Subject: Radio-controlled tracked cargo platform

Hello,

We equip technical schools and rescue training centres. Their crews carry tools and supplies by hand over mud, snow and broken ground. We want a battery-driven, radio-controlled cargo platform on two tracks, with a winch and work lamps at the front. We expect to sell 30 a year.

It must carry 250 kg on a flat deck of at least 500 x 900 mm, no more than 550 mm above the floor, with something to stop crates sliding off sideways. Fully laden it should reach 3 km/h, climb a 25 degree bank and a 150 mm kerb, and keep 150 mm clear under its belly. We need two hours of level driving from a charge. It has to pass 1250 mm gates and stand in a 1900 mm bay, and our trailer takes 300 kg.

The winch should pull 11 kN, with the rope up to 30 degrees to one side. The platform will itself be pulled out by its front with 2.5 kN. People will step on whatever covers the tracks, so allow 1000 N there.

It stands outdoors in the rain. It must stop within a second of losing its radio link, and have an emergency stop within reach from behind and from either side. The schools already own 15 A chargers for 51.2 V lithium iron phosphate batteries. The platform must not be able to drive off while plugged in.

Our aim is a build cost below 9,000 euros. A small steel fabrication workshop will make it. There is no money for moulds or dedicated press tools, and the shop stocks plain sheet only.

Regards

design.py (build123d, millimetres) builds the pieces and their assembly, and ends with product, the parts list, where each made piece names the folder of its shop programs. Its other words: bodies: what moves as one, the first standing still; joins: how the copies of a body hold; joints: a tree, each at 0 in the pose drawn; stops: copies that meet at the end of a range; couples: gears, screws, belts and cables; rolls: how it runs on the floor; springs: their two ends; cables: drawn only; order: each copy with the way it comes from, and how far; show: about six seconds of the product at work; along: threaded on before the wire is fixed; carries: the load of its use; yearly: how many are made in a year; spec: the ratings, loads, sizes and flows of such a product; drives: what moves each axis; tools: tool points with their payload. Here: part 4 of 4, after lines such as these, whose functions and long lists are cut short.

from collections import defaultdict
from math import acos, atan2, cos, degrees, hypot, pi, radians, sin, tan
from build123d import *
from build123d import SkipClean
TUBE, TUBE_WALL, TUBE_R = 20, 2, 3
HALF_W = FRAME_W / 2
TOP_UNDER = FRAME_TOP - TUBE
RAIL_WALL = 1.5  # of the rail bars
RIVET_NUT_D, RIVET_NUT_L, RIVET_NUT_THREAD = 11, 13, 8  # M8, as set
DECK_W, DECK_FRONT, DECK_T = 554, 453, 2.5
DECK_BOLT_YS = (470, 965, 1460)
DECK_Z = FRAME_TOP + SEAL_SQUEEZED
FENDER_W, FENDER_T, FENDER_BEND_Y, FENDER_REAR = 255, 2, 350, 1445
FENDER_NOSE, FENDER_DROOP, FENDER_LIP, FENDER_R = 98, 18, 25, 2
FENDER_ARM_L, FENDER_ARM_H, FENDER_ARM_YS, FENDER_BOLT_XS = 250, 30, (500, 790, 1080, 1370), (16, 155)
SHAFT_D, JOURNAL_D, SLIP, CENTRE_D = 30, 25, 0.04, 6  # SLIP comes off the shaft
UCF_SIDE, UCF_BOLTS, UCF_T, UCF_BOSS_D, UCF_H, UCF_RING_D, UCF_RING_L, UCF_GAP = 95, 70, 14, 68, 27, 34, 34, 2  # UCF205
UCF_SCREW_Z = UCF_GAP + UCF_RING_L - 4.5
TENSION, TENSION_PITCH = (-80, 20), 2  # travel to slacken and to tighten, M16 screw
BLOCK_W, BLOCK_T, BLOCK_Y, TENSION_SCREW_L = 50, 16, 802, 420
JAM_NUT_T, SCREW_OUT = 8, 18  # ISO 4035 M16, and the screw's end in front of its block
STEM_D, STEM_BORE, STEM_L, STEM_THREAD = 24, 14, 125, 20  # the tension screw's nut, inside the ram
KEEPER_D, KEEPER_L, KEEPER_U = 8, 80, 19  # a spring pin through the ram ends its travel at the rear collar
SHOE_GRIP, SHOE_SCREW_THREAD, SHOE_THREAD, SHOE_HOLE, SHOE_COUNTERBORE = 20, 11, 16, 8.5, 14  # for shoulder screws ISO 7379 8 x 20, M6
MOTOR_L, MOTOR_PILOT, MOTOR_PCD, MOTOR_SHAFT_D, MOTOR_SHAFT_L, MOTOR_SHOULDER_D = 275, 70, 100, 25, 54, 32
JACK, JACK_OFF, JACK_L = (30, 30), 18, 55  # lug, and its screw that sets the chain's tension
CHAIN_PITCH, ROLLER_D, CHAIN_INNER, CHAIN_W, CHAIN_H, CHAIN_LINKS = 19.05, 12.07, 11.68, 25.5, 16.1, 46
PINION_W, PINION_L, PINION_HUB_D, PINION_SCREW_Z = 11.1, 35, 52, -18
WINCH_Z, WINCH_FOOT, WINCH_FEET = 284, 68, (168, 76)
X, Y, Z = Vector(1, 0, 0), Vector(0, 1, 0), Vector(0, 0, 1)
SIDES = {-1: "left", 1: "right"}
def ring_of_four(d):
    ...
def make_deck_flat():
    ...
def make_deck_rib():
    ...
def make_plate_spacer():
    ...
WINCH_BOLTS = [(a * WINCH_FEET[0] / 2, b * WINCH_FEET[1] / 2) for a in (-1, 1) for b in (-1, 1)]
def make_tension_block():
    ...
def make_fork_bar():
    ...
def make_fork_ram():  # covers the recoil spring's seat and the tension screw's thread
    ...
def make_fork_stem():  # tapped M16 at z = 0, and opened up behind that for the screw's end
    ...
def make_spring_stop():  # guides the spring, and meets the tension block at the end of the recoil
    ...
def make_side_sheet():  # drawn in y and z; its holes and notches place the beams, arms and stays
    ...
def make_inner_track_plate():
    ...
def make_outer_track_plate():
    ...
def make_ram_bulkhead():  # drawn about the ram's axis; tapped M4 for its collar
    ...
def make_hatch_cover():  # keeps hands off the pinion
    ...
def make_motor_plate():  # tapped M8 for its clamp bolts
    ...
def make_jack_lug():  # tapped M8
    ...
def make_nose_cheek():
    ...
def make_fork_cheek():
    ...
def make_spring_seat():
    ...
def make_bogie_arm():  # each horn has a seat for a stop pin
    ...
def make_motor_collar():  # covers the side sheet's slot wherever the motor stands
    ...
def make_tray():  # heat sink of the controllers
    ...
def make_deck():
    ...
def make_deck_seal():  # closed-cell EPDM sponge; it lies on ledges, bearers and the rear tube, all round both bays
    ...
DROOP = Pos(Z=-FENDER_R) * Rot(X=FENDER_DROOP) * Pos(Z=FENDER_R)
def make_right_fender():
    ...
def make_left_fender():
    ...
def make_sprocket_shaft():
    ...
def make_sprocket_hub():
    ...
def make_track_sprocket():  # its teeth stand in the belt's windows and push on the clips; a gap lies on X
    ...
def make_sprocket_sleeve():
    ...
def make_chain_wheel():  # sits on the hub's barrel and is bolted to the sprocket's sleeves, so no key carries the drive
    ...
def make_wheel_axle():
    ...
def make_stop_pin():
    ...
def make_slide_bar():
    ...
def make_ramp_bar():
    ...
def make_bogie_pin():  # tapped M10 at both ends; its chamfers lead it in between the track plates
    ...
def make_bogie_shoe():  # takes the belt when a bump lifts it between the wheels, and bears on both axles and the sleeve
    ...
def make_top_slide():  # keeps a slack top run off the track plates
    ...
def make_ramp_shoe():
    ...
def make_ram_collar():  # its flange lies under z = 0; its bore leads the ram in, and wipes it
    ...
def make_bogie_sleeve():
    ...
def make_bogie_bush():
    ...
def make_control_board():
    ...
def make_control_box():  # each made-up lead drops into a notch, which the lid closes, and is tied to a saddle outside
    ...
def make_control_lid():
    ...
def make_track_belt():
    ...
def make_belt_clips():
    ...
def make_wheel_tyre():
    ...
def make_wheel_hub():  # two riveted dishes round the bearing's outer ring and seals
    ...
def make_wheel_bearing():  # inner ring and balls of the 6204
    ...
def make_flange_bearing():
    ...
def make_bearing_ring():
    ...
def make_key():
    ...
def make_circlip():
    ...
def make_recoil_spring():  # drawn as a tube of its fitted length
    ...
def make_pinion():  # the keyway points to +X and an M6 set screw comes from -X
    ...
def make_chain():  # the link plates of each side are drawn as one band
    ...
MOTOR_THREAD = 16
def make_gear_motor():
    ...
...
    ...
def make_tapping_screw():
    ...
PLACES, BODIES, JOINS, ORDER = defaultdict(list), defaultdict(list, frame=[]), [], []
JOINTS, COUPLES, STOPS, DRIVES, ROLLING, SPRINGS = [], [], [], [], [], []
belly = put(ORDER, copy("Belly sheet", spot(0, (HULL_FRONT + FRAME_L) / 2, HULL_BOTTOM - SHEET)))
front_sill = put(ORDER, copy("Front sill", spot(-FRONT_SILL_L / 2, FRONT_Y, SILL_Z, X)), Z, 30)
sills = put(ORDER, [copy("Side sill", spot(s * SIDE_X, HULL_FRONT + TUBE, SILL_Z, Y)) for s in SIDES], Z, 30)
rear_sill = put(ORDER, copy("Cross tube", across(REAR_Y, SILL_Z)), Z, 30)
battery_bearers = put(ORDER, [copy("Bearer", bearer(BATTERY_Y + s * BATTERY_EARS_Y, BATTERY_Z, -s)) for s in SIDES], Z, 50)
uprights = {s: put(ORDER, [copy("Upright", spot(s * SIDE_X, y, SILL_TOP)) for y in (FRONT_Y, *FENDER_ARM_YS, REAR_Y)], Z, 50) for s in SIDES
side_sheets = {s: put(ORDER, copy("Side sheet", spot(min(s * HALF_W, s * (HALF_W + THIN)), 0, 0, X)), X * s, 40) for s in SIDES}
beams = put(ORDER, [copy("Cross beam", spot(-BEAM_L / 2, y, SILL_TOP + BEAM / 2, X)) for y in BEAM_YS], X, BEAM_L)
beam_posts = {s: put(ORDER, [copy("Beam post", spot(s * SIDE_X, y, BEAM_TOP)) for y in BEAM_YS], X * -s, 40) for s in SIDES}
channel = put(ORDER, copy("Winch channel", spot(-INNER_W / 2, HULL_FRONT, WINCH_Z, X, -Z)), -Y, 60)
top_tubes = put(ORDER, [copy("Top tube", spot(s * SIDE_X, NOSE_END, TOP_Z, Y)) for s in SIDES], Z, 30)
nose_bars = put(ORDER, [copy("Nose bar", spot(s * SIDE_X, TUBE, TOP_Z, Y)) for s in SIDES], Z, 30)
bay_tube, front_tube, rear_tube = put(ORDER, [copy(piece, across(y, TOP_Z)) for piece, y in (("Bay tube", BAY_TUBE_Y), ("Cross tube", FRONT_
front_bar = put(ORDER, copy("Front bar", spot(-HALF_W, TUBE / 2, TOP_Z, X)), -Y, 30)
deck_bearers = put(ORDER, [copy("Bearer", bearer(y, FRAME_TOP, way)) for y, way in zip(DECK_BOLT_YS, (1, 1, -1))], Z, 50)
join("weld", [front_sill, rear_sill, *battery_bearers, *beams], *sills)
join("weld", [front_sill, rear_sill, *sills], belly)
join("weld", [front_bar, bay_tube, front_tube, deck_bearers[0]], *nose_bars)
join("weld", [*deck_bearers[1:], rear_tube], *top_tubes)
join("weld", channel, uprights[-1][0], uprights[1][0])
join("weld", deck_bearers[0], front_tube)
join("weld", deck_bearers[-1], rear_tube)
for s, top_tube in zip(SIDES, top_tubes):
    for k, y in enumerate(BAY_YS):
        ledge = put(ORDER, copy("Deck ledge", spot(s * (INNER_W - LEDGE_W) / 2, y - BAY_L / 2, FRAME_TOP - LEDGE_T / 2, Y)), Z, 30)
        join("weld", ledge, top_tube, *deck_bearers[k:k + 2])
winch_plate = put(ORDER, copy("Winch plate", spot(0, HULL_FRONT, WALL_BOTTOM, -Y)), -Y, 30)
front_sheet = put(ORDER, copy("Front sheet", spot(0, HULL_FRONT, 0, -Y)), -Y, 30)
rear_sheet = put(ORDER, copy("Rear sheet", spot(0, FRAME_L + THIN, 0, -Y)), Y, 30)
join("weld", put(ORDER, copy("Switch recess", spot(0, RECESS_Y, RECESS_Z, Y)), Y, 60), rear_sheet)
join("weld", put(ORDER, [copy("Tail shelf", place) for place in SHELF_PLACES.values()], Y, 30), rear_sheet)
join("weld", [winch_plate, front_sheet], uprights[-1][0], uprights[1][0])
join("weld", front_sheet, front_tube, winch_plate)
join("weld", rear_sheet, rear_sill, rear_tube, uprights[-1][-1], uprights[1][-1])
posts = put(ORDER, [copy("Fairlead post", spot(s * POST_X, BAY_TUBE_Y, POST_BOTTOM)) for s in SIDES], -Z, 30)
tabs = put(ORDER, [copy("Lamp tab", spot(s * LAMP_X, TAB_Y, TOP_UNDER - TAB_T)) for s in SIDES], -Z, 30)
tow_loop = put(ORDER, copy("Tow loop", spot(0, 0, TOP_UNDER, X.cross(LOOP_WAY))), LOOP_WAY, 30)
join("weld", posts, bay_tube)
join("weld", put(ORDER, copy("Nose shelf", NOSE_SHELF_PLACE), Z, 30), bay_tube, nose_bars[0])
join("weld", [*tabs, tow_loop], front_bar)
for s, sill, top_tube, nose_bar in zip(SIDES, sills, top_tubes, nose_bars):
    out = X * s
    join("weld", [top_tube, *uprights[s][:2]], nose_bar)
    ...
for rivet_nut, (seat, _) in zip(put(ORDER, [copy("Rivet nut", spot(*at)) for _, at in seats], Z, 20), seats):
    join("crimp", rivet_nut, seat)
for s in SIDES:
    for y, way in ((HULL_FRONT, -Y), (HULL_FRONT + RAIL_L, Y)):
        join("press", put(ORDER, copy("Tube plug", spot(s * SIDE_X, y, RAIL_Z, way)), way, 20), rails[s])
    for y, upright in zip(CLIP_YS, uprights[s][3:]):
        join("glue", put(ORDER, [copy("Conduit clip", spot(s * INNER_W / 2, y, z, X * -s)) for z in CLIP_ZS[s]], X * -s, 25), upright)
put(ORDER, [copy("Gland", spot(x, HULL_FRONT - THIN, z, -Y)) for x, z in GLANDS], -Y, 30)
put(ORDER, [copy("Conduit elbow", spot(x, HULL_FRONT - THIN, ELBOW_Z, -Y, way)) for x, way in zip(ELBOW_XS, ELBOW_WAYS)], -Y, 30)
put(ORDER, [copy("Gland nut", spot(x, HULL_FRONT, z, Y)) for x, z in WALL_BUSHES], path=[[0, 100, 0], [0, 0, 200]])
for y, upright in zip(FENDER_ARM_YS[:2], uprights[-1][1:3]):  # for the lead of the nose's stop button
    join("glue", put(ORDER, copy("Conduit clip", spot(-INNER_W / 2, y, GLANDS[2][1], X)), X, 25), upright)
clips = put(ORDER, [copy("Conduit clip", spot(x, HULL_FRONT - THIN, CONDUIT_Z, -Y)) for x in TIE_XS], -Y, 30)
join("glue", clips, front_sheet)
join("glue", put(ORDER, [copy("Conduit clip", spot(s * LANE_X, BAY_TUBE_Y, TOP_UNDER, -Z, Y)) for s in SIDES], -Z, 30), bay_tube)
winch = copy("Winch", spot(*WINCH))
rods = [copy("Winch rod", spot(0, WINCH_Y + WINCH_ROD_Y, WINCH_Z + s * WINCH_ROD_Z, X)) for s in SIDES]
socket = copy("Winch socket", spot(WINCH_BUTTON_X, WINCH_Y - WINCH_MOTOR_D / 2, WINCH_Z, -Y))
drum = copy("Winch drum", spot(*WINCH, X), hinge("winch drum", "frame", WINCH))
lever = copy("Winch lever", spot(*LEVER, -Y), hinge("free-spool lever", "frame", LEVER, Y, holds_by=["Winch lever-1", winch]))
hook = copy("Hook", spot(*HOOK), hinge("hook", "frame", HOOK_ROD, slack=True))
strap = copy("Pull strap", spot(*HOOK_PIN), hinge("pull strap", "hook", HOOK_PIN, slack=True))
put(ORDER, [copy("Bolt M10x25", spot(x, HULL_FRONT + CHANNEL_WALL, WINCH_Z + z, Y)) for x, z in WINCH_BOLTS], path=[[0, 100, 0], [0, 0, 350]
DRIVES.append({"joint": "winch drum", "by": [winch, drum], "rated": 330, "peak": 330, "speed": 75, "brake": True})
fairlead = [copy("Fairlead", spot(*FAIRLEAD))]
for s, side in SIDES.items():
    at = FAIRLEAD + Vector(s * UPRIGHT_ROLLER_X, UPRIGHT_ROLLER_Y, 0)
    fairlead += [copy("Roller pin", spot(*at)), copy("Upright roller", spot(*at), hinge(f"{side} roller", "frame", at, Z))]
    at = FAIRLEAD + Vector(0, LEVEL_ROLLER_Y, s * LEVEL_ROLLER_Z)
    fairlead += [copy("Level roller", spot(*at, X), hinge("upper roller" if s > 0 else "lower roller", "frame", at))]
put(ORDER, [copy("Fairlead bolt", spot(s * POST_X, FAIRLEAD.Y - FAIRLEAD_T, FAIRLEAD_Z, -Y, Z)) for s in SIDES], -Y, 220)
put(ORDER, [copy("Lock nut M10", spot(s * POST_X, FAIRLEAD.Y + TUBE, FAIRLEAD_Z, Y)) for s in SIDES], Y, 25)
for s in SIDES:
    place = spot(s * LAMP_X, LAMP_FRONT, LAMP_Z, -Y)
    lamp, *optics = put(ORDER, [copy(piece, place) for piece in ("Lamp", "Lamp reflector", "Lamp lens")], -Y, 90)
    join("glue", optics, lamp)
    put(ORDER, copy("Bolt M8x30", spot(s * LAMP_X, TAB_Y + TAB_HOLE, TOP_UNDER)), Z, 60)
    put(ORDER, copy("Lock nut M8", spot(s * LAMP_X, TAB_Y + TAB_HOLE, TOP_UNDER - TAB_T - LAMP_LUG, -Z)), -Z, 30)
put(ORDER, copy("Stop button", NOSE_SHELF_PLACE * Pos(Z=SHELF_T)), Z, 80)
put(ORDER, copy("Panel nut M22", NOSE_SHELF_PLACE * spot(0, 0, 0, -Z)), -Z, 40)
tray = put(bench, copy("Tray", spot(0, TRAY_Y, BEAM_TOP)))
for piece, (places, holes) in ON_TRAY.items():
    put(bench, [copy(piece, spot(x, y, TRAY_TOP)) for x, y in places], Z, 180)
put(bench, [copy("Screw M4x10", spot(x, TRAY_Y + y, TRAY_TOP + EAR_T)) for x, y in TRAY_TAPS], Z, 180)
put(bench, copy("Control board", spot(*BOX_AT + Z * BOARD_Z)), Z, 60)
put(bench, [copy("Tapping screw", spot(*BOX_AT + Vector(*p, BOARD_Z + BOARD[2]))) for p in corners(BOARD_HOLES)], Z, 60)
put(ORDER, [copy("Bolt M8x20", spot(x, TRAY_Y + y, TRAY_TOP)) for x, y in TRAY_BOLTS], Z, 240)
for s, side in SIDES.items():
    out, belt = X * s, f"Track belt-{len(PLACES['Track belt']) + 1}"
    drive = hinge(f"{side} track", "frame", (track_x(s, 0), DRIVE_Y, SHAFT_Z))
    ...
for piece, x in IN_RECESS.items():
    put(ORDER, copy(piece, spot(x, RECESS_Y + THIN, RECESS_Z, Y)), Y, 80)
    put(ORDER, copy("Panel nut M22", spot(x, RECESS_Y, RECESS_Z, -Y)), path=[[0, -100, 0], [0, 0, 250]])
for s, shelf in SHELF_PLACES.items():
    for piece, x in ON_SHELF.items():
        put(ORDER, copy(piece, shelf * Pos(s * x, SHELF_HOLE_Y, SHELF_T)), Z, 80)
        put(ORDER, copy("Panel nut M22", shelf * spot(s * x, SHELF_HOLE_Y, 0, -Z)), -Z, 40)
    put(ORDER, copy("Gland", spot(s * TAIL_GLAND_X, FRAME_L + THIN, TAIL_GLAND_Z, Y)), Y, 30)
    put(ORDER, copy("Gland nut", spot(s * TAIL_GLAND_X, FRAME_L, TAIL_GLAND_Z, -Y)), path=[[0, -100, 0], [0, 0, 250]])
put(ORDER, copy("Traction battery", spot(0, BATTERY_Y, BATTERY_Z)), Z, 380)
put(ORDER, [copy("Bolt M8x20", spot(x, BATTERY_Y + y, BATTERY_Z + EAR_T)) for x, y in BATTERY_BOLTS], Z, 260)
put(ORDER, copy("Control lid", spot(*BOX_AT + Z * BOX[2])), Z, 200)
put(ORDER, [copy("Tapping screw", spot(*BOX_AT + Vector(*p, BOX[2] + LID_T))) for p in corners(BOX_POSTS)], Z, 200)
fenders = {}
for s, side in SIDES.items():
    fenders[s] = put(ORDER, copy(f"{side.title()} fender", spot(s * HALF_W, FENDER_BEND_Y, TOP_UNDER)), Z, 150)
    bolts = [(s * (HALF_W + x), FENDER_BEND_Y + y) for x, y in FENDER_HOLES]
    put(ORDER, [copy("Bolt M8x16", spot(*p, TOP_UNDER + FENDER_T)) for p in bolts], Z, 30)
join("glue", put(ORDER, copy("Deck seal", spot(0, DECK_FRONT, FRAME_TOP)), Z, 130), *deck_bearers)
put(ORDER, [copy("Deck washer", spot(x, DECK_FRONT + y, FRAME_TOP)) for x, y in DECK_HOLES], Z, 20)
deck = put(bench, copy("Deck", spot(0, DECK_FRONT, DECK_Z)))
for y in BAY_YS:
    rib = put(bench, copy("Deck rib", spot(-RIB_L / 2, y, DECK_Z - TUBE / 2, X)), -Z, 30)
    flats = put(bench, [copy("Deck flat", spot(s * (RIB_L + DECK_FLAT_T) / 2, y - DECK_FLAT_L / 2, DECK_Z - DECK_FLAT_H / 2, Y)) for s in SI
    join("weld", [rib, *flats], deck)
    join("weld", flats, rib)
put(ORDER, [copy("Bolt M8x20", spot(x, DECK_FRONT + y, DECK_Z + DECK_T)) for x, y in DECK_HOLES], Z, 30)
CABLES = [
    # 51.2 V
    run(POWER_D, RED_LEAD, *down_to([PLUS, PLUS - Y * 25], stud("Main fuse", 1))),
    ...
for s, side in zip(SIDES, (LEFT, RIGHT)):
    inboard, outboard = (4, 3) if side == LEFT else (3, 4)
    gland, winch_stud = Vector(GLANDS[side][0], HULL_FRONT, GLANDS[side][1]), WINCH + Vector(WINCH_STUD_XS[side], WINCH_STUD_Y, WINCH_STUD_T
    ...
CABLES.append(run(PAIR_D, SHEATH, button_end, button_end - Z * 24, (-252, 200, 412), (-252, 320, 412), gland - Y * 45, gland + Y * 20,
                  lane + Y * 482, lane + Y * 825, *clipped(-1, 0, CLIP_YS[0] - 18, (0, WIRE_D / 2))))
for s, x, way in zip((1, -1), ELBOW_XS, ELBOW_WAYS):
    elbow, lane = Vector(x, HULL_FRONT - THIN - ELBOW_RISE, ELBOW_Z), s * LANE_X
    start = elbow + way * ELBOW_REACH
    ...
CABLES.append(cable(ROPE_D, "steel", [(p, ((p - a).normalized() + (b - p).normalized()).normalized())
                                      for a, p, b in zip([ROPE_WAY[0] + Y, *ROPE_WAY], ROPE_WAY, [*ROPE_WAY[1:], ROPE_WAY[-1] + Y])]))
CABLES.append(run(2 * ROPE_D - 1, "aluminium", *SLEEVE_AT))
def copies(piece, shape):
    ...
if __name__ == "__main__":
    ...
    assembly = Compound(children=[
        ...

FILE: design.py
        *copies("Side sheet", make_side_sheet()),  # Side sheet
        *copies("Inner track plate", make_inner_track_plate()),  # Inner track plate
        *copies("Jack lug", make_jack_lug()),  # Jack lug
        *copies("Plate spacer", make_plate_spacer()),  # Plate spacer
        *copies("Tension block", make_tension_block()),  # Tension block
        *copies("Stop pin", make_stop_pin()),  # Stop pin
        *copies("Slide bar", make_slide_bar()),  # Slide bar
        *copies("Ramp bar", make_ramp_bar()),  # Ramp bar
        *copies("Ram bulkhead", make_ram_bulkhead()),  # Ram bulkhead
        *copies("Outer track plate", make_outer_track_plate()),  # Outer track plate
        *copies("Nose cheek", make_nose_cheek()),  # Nose cheek
        *copies("Rivet nut", make_rivet_nut()),  # Rivet nut
        *copies("Tube plug", tube_plug(RAIL_WALL, TUBE_R)),  # Tube plug
        *copies("Gland", make_gland()),  # Gland
        *copies("Conduit elbow", make_conduit_elbow()),  # Conduit elbow
        *copies("Gland nut", nut(16, 20, 5)),  # Gland nut
        *copies("Conduit clip", make_conduit_clip()),  # Conduit clip
        *copies("Winch", make_winch()),  # Winch
        *copies("Winch rod", make_winch_rod()),  # Winch rod
        *copies("Winch socket", make_winch_socket()),  # Winch socket
        *copies("Winch drum", make_winch_drum()),  # Winch drum
        *copies("Winch lever", make_winch_lever()),  # Winch lever
        *copies("Bolt M10x25", hex_bolt(FLANGED, 10, 25)),  # Bolt M10x25
        *copies("Fairlead", make_fairlead()),  # Fairlead
        *copies("Roller pin", make_roller_pin()),  # Roller pin
        *copies("Upright roller", make_upright_roller()),  # Upright roller
        *copies("Level roller", make_level_roller()),  # Level roller
        *copies("Fairlead bolt", hex_bolt(HEX, 10, 40)),  # Fairlead bolt
        *copies("Lock nut M10", nut(10, 16, 8.4, 3)),  # Lock nut M10
        *copies("Hook", make_hook()),  # Hook
        *copies("Pull strap", make_pull_strap()),  # Pull strap
        *copies("Lamp", make_lamp()),  # Lamp
        *copies("Lamp reflector", make_lamp_reflector()),  # Lamp reflector
        *copies("Lamp lens", make_lamp_lens()),  # Lamp lens
        *copies("Bolt M8x16", hex_bolt(FLANGED, 8, 16)),  # Bolt M8x16
        *copies("Tray", make_tray()),  # Tray
        *copies("Motor controller", make_motor_controller()),  # Motor controller
        *copies("Winch controller", make_winch_controller()),  # Winch controller
        *copies("Control box", make_control_box()),  # Control box
        *copies("Winch fuse", make_bolt_fuse()),  # Winch fuse
        *copies("Converter", make_converter()),  # Converter
        *copies("Main fuse", make_bolt_fuse()),  # Main fuse
        *copies("Main contactor", make_main_contactor()),  # Main contactor
        *copies("Converter fuse", make_blade_fuse()),  # Converter fuse
        *copies("Charge fuse", make_blade_fuse()),  # Charge fuse
        *copies("Charge diode", make_charge_diode()),  # Charge diode
        *copies("Receiver", make_receiver()),  # Receiver
        *copies("Screw M4x10", cap_screw(4, 10)),  # Screw M4x10
        *copies("Control board", make_control_board()),  # Control board
        *copies("Tapping screw", make_tapping_screw()),  # Tapping screw
        *copies("Control lid", make_control_lid()),  # Control lid
        *copies("Bolt M8x20", hex_bolt(FLANGED, 8, 20)),  # Bolt M8x20
        *copies("Track belt", make_track_belt()),  # Track belt
        *copies("Motor plate", make_motor_plate()),  # Motor plate
        *copies("Motor collar", make_motor_collar()),  # Motor collar
        *copies("Gear motor", make_gear_motor()),  # Gear motor
        *copies("Motor shaft", make_motor_shaft()),  # Motor shaft
        *copies("Screw M8x20", cap_screw(8, 20)),  # Screw M8x20
        *copies("Pinion", make_pinion()),  # Pinion
        *copies("Jack nut", nut(8, 13, 4)),  # Jack nut
        *copies("Jack screw", hex_bolt(HEX, 8, JACK_L)),  # Jack screw
        *copies("Sprocket shaft", make_sprocket_shaft()),  # Sprocket shaft
        *copies("Key", make_key()),  # Key
        *copies("Sprocket hub", make_sprocket_hub()),  # Sprocket hub
        *copies("Circlip", make_circlip()),  # Circlip
        *copies("Set screw M6x10", set_screw(6, 10)),  # Set screw M6x10
        *copies("Track sprocket", make_track_sprocket()),  # Track sprocket
        *copies("Sprocket sleeve", make_sprocket_sleeve()),  # Sprocket sleeve
        *copies("Bolt M8x70", hex_bolt(FLANGED, 8, 70)),  # Bolt M8x70
        *copies("Bolt M8x60", hex_bolt(FLANGED, 8, 60)),  # Bolt M8x60
        *copies("Chain wheel", make_chain_wheel()),  # Chain wheel
        *copies("Flange bearing", make_flange_bearing()),  # Flange bearing
        *copies("Bearing ring", make_bearing_ring()),  # Bearing ring
        *copies("Set screw M6x6", set_screw(6, 6)),  # Set screw M6x6
        *copies("Chain", make_chain()),  # Chain
        *copies("Hatch cover", make_hatch_cover()),  # Hatch cover
        *copies("Screw M4x6", cap_screw(4, 6)),  # Screw M4x6
        *copies("Ramp shoe", make_ramp_shoe()),  # Ramp shoe
        *copies("Ram collar", make_ram_collar()),  # Ram collar
        *copies("Tension screw", threaded_rod(16, TENSION_SCREW_L)),  # Tension screw
        *copies("Recoil spring", make_recoil_spring()),  # Recoil spring
        *copies("Spring seat", make_spring_seat()),  # Spring seat
        *copies("Spring stop", make_spring_stop()),  # Spring stop
        *copies("Jam nut", nut(16, 24, JAM_NUT_T)),  # Jam nut
        *copies("Fork bar", make_fork_bar()),  # Fork bar
        *copies("Fork stem", make_fork_stem()),  # Fork stem
        *copies("Fork ram", make_fork_ram()),  # Fork ram
        *copies("Fork cheek", make_fork_cheek()),  # Fork cheek
        *copies("Keeper pin", make_keeper_pin()),  # Keeper pin
        *copies("Top slide", make_top_slide()),  # Top slide
        *copies("Shoulder screw", make_shoulder_screw()),  # Shoulder screw
        *copies("Bogie sleeve", make_bogie_sleeve()),  # Bogie sleeve
        *copies("Bogie arm", make_bogie_arm()),  # Bogie arm
        *copies("Wheel axle", make_wheel_axle()),  # Wheel axle
        *copies("Bogie shoe", make_bogie_shoe()),  # Bogie shoe
        *copies("Bogie bush", make_bogie_bush()),  # Bogie bush
        *copies("Wheel tyre", make_wheel_tyre()),  # Wheel tyre
        *copies("Wheel hub", make_wheel_hub()),  # Wheel hub
        *copies("Wheel bearing", make_wheel_bearing()),  # Wheel bearing
        *copies("Wheel washer", make_wheel_washer()),  # Wheel washer
        *copies("Bogie pin", make_bogie_pin()),  # Bogie pin
        *copies("Belt clips", make_belt_clips()),  # Belt clips
        *copies("Stop button", make_stop_button()),  # Stop button
        *copies("Panel nut M22", nut(22, 27, 5)),  # Panel nut M22
        *copies("Antenna", make_antenna()),  # Antenna
        *copies("Isolator", make_isolator()),  # Isolator
        *copies("Charge socket", make_charge_socket()),  # Charge socket
        *copies("Traction battery", make_traction_battery()),  # Traction battery
        *copies("Left fender", make_left_fender()),  # Left fender
        *copies("Bolt M8x30", hex_bolt(FLANGED, 8, 30)),  # Bolt M8x30
        *copies("Lock nut M8", nut(8, 13, 6.8, 2.4)),  # Lock nut M8
        *copies("Right fender", make_right_fender()),  # Right fender
        *copies("Deck seal", make_deck_seal()),  # Deck seal
        *copies("Deck washer", make_deck_washer()),  # Deck washer
        *copies("Deck rib", make_deck_rib()),  # Deck rib
        *copies("Deck flat", make_deck_flat()),  # Deck flat
        *copies("Deck", make_deck()),  # Deck
    ])

BLACK, ZINC = "black paint", "zinc steel"


def made(names, material, finish, **words):
    return {name: {"folder": name.lower().replace(" ", "_"), "material": material, "finish": finish, **words} for name in names}


def unit(bought, **parts):
    """The parts of one bought unit: finish, grams and further words of each."""
    return {name.replace("_", " "): {"bought": bought, "finish": finish, "grams": grams, **(words[0] if words else {})} for name, (finish, grams, *words) in parts.items()}


def thread(d, pitch, start, end, male=False):
    return {"male": male, "d": d, "pitch": pitch, "from": list(start), "to": list(end)}

def threads(*found):
    return {"threads": list(found)}


def neck(d, pitch, length=NECK):
    return threads(thread(d, pitch, (0, 0, 0), (0, 0, -length), True))


PIECES = {
    **made(["Front bar", "Nose bar", "Bay tube", "Fairlead post", "Winch channel", "Tow loop", "Upright", "Fender arm", "Nose arm"], "structural steel S355", BLACK),
    **made(["Top tube", "Cross tube", "Front sill", "Side sill", "Beam post", "Nose stay", "Tail stay", "Nose brace", "Rail post", "Rail bar", "Low rail",
            "Fender rib", "Fender end rib", "Deck ledge", "Deck flat", "Ramp bar", "Ram bulkhead", "Fork bar", "Tail shelf", "Nose shelf",
            "Cross beam", "Plate spacer", "Bearer", "Jack lug", "Hatch cover", "Tension block", "Stop pin", "Slide bar", "Belly sheet", "Side sheet", "Rear sheet",
            "Switch recess", "Front sheet", "Lamp tab", "Inner track plate", "Outer track plate", "Nose cheek", "Fork cheek", "Bogie arm", "Bogie sleeve", "Wheel axle",
            "Spring seat", "Spring stop", "Winch plate", "Deck", "Deck rib", "Right fender", "Left fender"], "mild steel S235", BLACK),
    **made(["Fork stem"], "mild steel S235", BLACK, **threads(thread(16, TENSION_PITCH, (0, 0, 0), (0, 0, STEM_THREAD)))),
    **made(["Fork ram"], "stainless steel 304", "steel"),
    **made(["Motor plate", "Sprocket hub", "Sprocket sleeve"], "mild steel S235", ZINC),
    **made(["Sprocket shaft", "Bogie pin"], "steel C45", ZINC),
    **made(["Chain wheel"], "wear steel 450 HB", "blackened steel"),
    **made(["Track sprocket"], "PA6", "black plastic"),
    **made(["Bogie shoe", "Top slide", "Ramp shoe"], "HDPE", "black plastic"),
    **made(["Bogie bush", "Ram collar"], "acetal (POM)", "black plastic"),
    **made(["Motor collar"], "rubber EPDM", "black rubber"),
    **made(["Deck seal"], "foam", "black rubber"),
    **made(["Tray"], "aluminium 5052-H32", "aluminium"),
    **made(["Control box", "Control lid"], "ASA", "grey plastic"),
    **made(["Control board"], "FR4", "green plastic"),
    **unit("snowmobile track belt 220 x 2878.5, pitch 50.5, with steel clips", Track_belt=("black rubber", 7800, {"material": "rubber NR"}), Belt_clips=(ZINC, 550, {"material": "spring steel", "flexible": True})),
    **unit("snowmobile road wheel 134 x 27 with sealed 6204 bearing", Wheel_tyre=("black rubber", 250, {"material": "rubber NR"}), Wheel_hub=(ZINC, 210), Wheel_bearing=("steel", 45)),
    **unit("UCF205 flange bearing unit", Flange_bearing=(BLACK, 680),
           Bearing_ring=("steel", 120, threads(thread(6, 1, (UCF_RING_D / 2, 0, UCF_SCREW_Z), (JOURNAL_D / 2, 0, UCF_SCREW_Z))))),
    **unit("brushless gear motor 48 V 1500 W 3000 rpm, planetary gearbox 16:1, Hall sensors, spring-applied brake 12 V",
           Gear_motor=(BLACK, 11200, threads(*[thread(8, 1.25, (*p, 0), (*p, -MOTOR_THREAD)) for p in ring_of_four(MOTOR_PCD)])), Motor_shaft=("steel", 300)),
    **unit(f"sealed roller chain 12B-1, {CHAIN_LINKS} links with connecting link", Chain=("blackened steel", 1050)),
    **unit("chain sprocket 12B-1, 12 teeth, hardened, bore 25 with keyway",
           Pinion=("blackened steel", 600, threads(thread(6, 1, (-PINION_HUB_D / 2, 0, PINION_SCREW_Z), (-MOTOR_SHAFT_D / 2, 0, PINION_SCREW_Z))))),
    **unit("parallel key DIN 6885 A 8x7x50", Key=("steel", 21)),
    **unit("circlip DIN 471 30x1.5", Circlip=("blackened steel", 3, {"material": "spring steel", "flexible": True})),
    **unit("die spring ISO 10243, heavy, 50 x 25, free length 203, 117 N/mm", Recoil_spring=("red paint", 1450, {"material": "spring steel"})),
    **unit("electric winch 6000 lb: gear motor 12 V with planetary gearbox, load brake, 14 m of 7 mm rope with hook and pull strap",
           Winch=("#3a3d40 paint", 8300, threads(*[thread(10, 1.5, (x, WINCH_FOOT, z), (x, WINCH_FOOT - WINCH_THREAD, z)) for x, z in WINCH_BOLTS])),
           Winch_rod=("chrome", 170), Winch_socket=("chrome", 15), Winch_drum=("steel", 3900), Winch_lever=("chrome", 70),
           Hook=(ZINC, 290), Pull_strap=("#d8382c plastic", 10, {"material": "fabric"})),
    **unit("four-roller fairlead", Fairlead=(BLACK, 900), Roller_pin=(ZINC, 60), Upright_roller=("chrome", 150), Level_roller=("chrome", 190)),
    **unit("LED light bar 12 V 18 W, six LEDs", Lamp=(BLACK, 260), Lamp_reflector=("#f2f3f5 plastic", 25), Lamp_lens=("clear", 10)),
    **unit("LiFePO4 battery 51.2 V 50 Ah with 150 A BMS, protection and thermistors", Traction_battery=("dark grey paint", 25000)),
    **unit("brushless motor controller 48 V, 40 A, 80 A peak", Motor_controller=("aluminium", 1100)),
    **unit("four-quadrant controller 48 V for a permanent-magnet motor, 200 A, output set to 12 V and 140 A", Winch_controller=("aluminium", 1100)),
    **unit("DC converter 48 V to 13.8 V, 20 A", Converter=("aluminium", 300)),
    **unit("fuse holder with fuse 58 V 125 A", Main_fuse=("black plastic", 110)),
    **unit("fuse holder with fuse 58 V 50 A", Winch_fuse=("black plastic", 110)),
    **unit("blade fuse holder with fuse 58 V 10 A", Converter_fuse=("black plastic", 25)),
    **unit("blade fuse holder with fuse 58 V 20 A", Charge_fuse=("black plastic", 25)),
    **unit("ideal diode module 80 V 30 A", Charge_diode=("aluminium", 30)),
    **unit("contactor 48 V 200 A with precharge resistor, coil 12 V", Main_contactor=("black plastic", 450)),
    **unit("radio control receiver 2.4 GHz 5 V with fail-safe and two antenna inputs", Receiver=("black plastic", 25)),
    **unit("emergency stop button 22 mm, 10 A, sealed IP67 with moulded lead", Stop_button=("red plastic", 60, neck(22, 1.5))),
    **unit("battery isolator switch 48 V 200 A", Isolator=("red plastic", 180, neck(22, 1.5))),
    **unit("charge socket 58 V 20 A with cap, keyed, with two inhibit pins that the charger's plug bridges", Charge_socket=("black plastic", 40, neck(22, 1.5))),
    **unit("flexible whip antenna 2.4 GHz, M22 mount, IP67", Antenna=("black plastic", 45, neck(22, 1.5))),
    **unit("conduit elbow M16 for corrugated conduit", Conduit_elbow=("black plastic", 14, neck(16, 1.5, 8))),
    **unit("ribbed end plug for tube 20 x 20 x 1.5", Tube_plug=("black plastic", 2, {"material": "LDPE"})),
    **unit(f"spring pin ISO 8752 {KEEPER_D}x{KEEPER_L}, stainless", Keeper_pin=("steel", 19, {"material": "stainless steel 420"})),
    **unit("washer DIN 7349 M8", Deck_washer=(ZINC, 9, {"material": "steel"})),
    **unit("knurled steel rivet nut M8, small countersunk head, grip 0.5 to 3", Rivet_nut=(ZINC, 5, {"material": "steel", **threads(thread(8, 1.25, (0, 0, RIVET_NUT_THREAD - RIVET_NUT_L), (0, 0, -RIVET_NUT_L)))})),
    **unit(f"shoulder screw ISO 7379 8x{SHOE_GRIP}, M6",
           Shoulder_screw=("blackened steel", 15, {"material": "steel", **threads(thread(6, 1, (0, 0, -SHOE_GRIP), (0, 0, -SHOE_GRIP - SHOE_SCREW_THREAD), True))})),
    **unit("washer DIN 7349 M10", Wheel_washer=(ZINC, 13, {"material": "steel"})),
    **unit("self-adhesive conduit clip 14", Conduit_clip=("black plastic", 1)),
    **unit("gland lock nut M16x1.5", Gland_nut=("black plastic", 2, threads(thread(16, 1.5, (0, 0, 0), (0, 0, 5))))),
    **unit("panel nut M22x1.5", Panel_nut_M22=(ZINC, 9, threads(thread(22, 1.5, (0, 0, 0), (0, 0, 5))))),
    **{f"Bolt M{d}x{length}": {"bought": f"DIN 6921 M{d}x{length} hexagon flange bolt 8.8, thread-locking patch", "finish": ZINC, "material": "steel", **neck(d, pitch, length)}
       for d, pitch, lengths in ((8, 1.25, (16, 20, 30, 60, 70)), (10, 1.5, (25,))) for length in lengths},
    # set screws and cap screws go in with thread locker
    **{name: {"bought": size} for name, size in {
        "Tension screw": f"ROD M16x{TENSION_SCREW_L}", "Fairlead bolt": "ISO4017 M10x40", "Jam nut": "ISO4035 M16", "Lock nut M8": "ISO7040 M8", "Lock nut M10": "ISO7040 M10", "Screw M4x10": "ISO4762 M4x10",
        "Screw M4x6": "ISO4762 M4x6", "Screw M8x20": "ISO4762 M8x20", "Jack screw": f"ISO4017 M8x{JACK_L}", "Jack nut": "ISO4035 M8", "Set screw M6x10": "ISO4026 M6x10", "Set screw M6x6": "ISO4026 M6x6",
        "Tapping screw": "TAPPING 2.9x9.5"}.items()},
    "Gland": {"bought": "GLAND M16", "finish": "black plastic"},
}

product = {
    "name": "Tracked robotic cargo platform",
    "yearly": 30,
    "pieces": PIECES,
    "bodies": dict(BODIES),
    "joins": JOINS,
    "joints": JOINTS,
    "stops": STOPS,
    "couples": COUPLES,
    "springs": SPRINGS,
    "rolls": {"along": list(-Y), "wheels": ROLLING},
    "drives": DRIVES,
    "tools": [{"on": deck, "at": [0, DECK_BOLT_YS[1], DECK_Z + DECK_T], "payload_kg": 250}],
    "carries": [{"on": [deck], "newtons": 2450}],
    # Rails: 51.2 V from the one battery, through the 125 A fuse, isolator and main contactor to both motor controllers (40 A each, 80 A peak in the phases),
    #   and through a 50 A fuse to the winch controller (35 A). So the isolator switches everything off, and the contactor all three motors.
    #   13.8 V, 20 A from the converter, which hangs behind the isolator on a 10 A fuse, for the board alone. There it parts into three fused branches:
    #   lamps (5 A fuse, 2.6 A), coils (5 A fuse, 2.7 A) and logic (2 A fuse; 5 V, 0.5 A behind a hold-up capacitor).
    # Charge socket: 15 A through a blocking diode and a 20 A fuse to the main fuse, so the battery charges with the isolator off and the socket's pins are dead.
    #   The charger's plug bridges two more pins; by a two-core cable that holds the gates of all coils low, so nothing drives while it is plugged in.
    # Gear motors: each from its controller, by a three-core 10 mm2 cable; their Hall sensors by a five-core cable to the same controller.
    # Brakes (1.2 A each), main contactor (0.35 A), the winch controller's two inputs and lamps (switched in their plus): each from a MOSFET on the board, by a keyed plug.
    # Winch motor: 12 V and 140 A at most from its controller, by two 25 mm2 leads through the glands. Lamps: through the elbows and the conduit.
    # Stop buttons: each by a two-core cable, all three in series with the supply of all coils; the nose button's is spliced into one core of the left tail button's.
    #   Any one drops the contactor, which cuts tracks and winch, and lets the brakes fall in.
    # Receiver: 5 V and its PPM line from the board, and a coaxial lead to each antenna. Controllers: throttle, reverse and speed pulses from the board.
    "cables": CABLES,
    "order": ORDER,
    "show": [{"light": True, "seconds": 0.5}, {"move": {"roll": 900}, "seconds": 2}, {"move": {"winch drum": 100}, "seconds": 2},
             {"move": {"roll": 0, "winch drum": 0}, "seconds": 2}],
    "spec": {"grams": 230000,
             "volts": 51.2, "watts": 3000,
             # the winch controller holds the pull to 11 kN; the fairlead takes that 30 degrees to the side or 20 upward; a person steps on a fender or its nose; a laden turn presses an idler against a kerb
             "loads": [{"on": fairlead[0], "newtons": 5500, "way": list(X)}, {"on": fairlead[0], "newtons": 5300, "way": list(Z)}, {"on": drum, "newtons": 11000, "way": list(-Y)},
                       {"on": tow_loop, "newtons": 2500, "way": list(-Y)},
                       {"on": fenders[1], "newtons": 1000, "way": list(-Z), "at": [HALF_W + FENDER_BOLT_XS[1], FENDER_ARM_YS[1], TOP_UNDER + FENDER_T]},
                       {"on": fenders[1], "newtons": 1000, "way": list(-Z), "at": list((Pos(HALF_W, FENDER_BEND_Y, TOP_UNDER) * DROOP * Pos(FENDER_W / 2, -FENDER_NOSE / 2, FENDER_T)).position)},
                       {"on": idler_sprocket, "newtons": 1600, "way": list(X)},
                       *({"joint": f"{side} track", "newton_metres": 244} for side in SIDES.values())]},
}
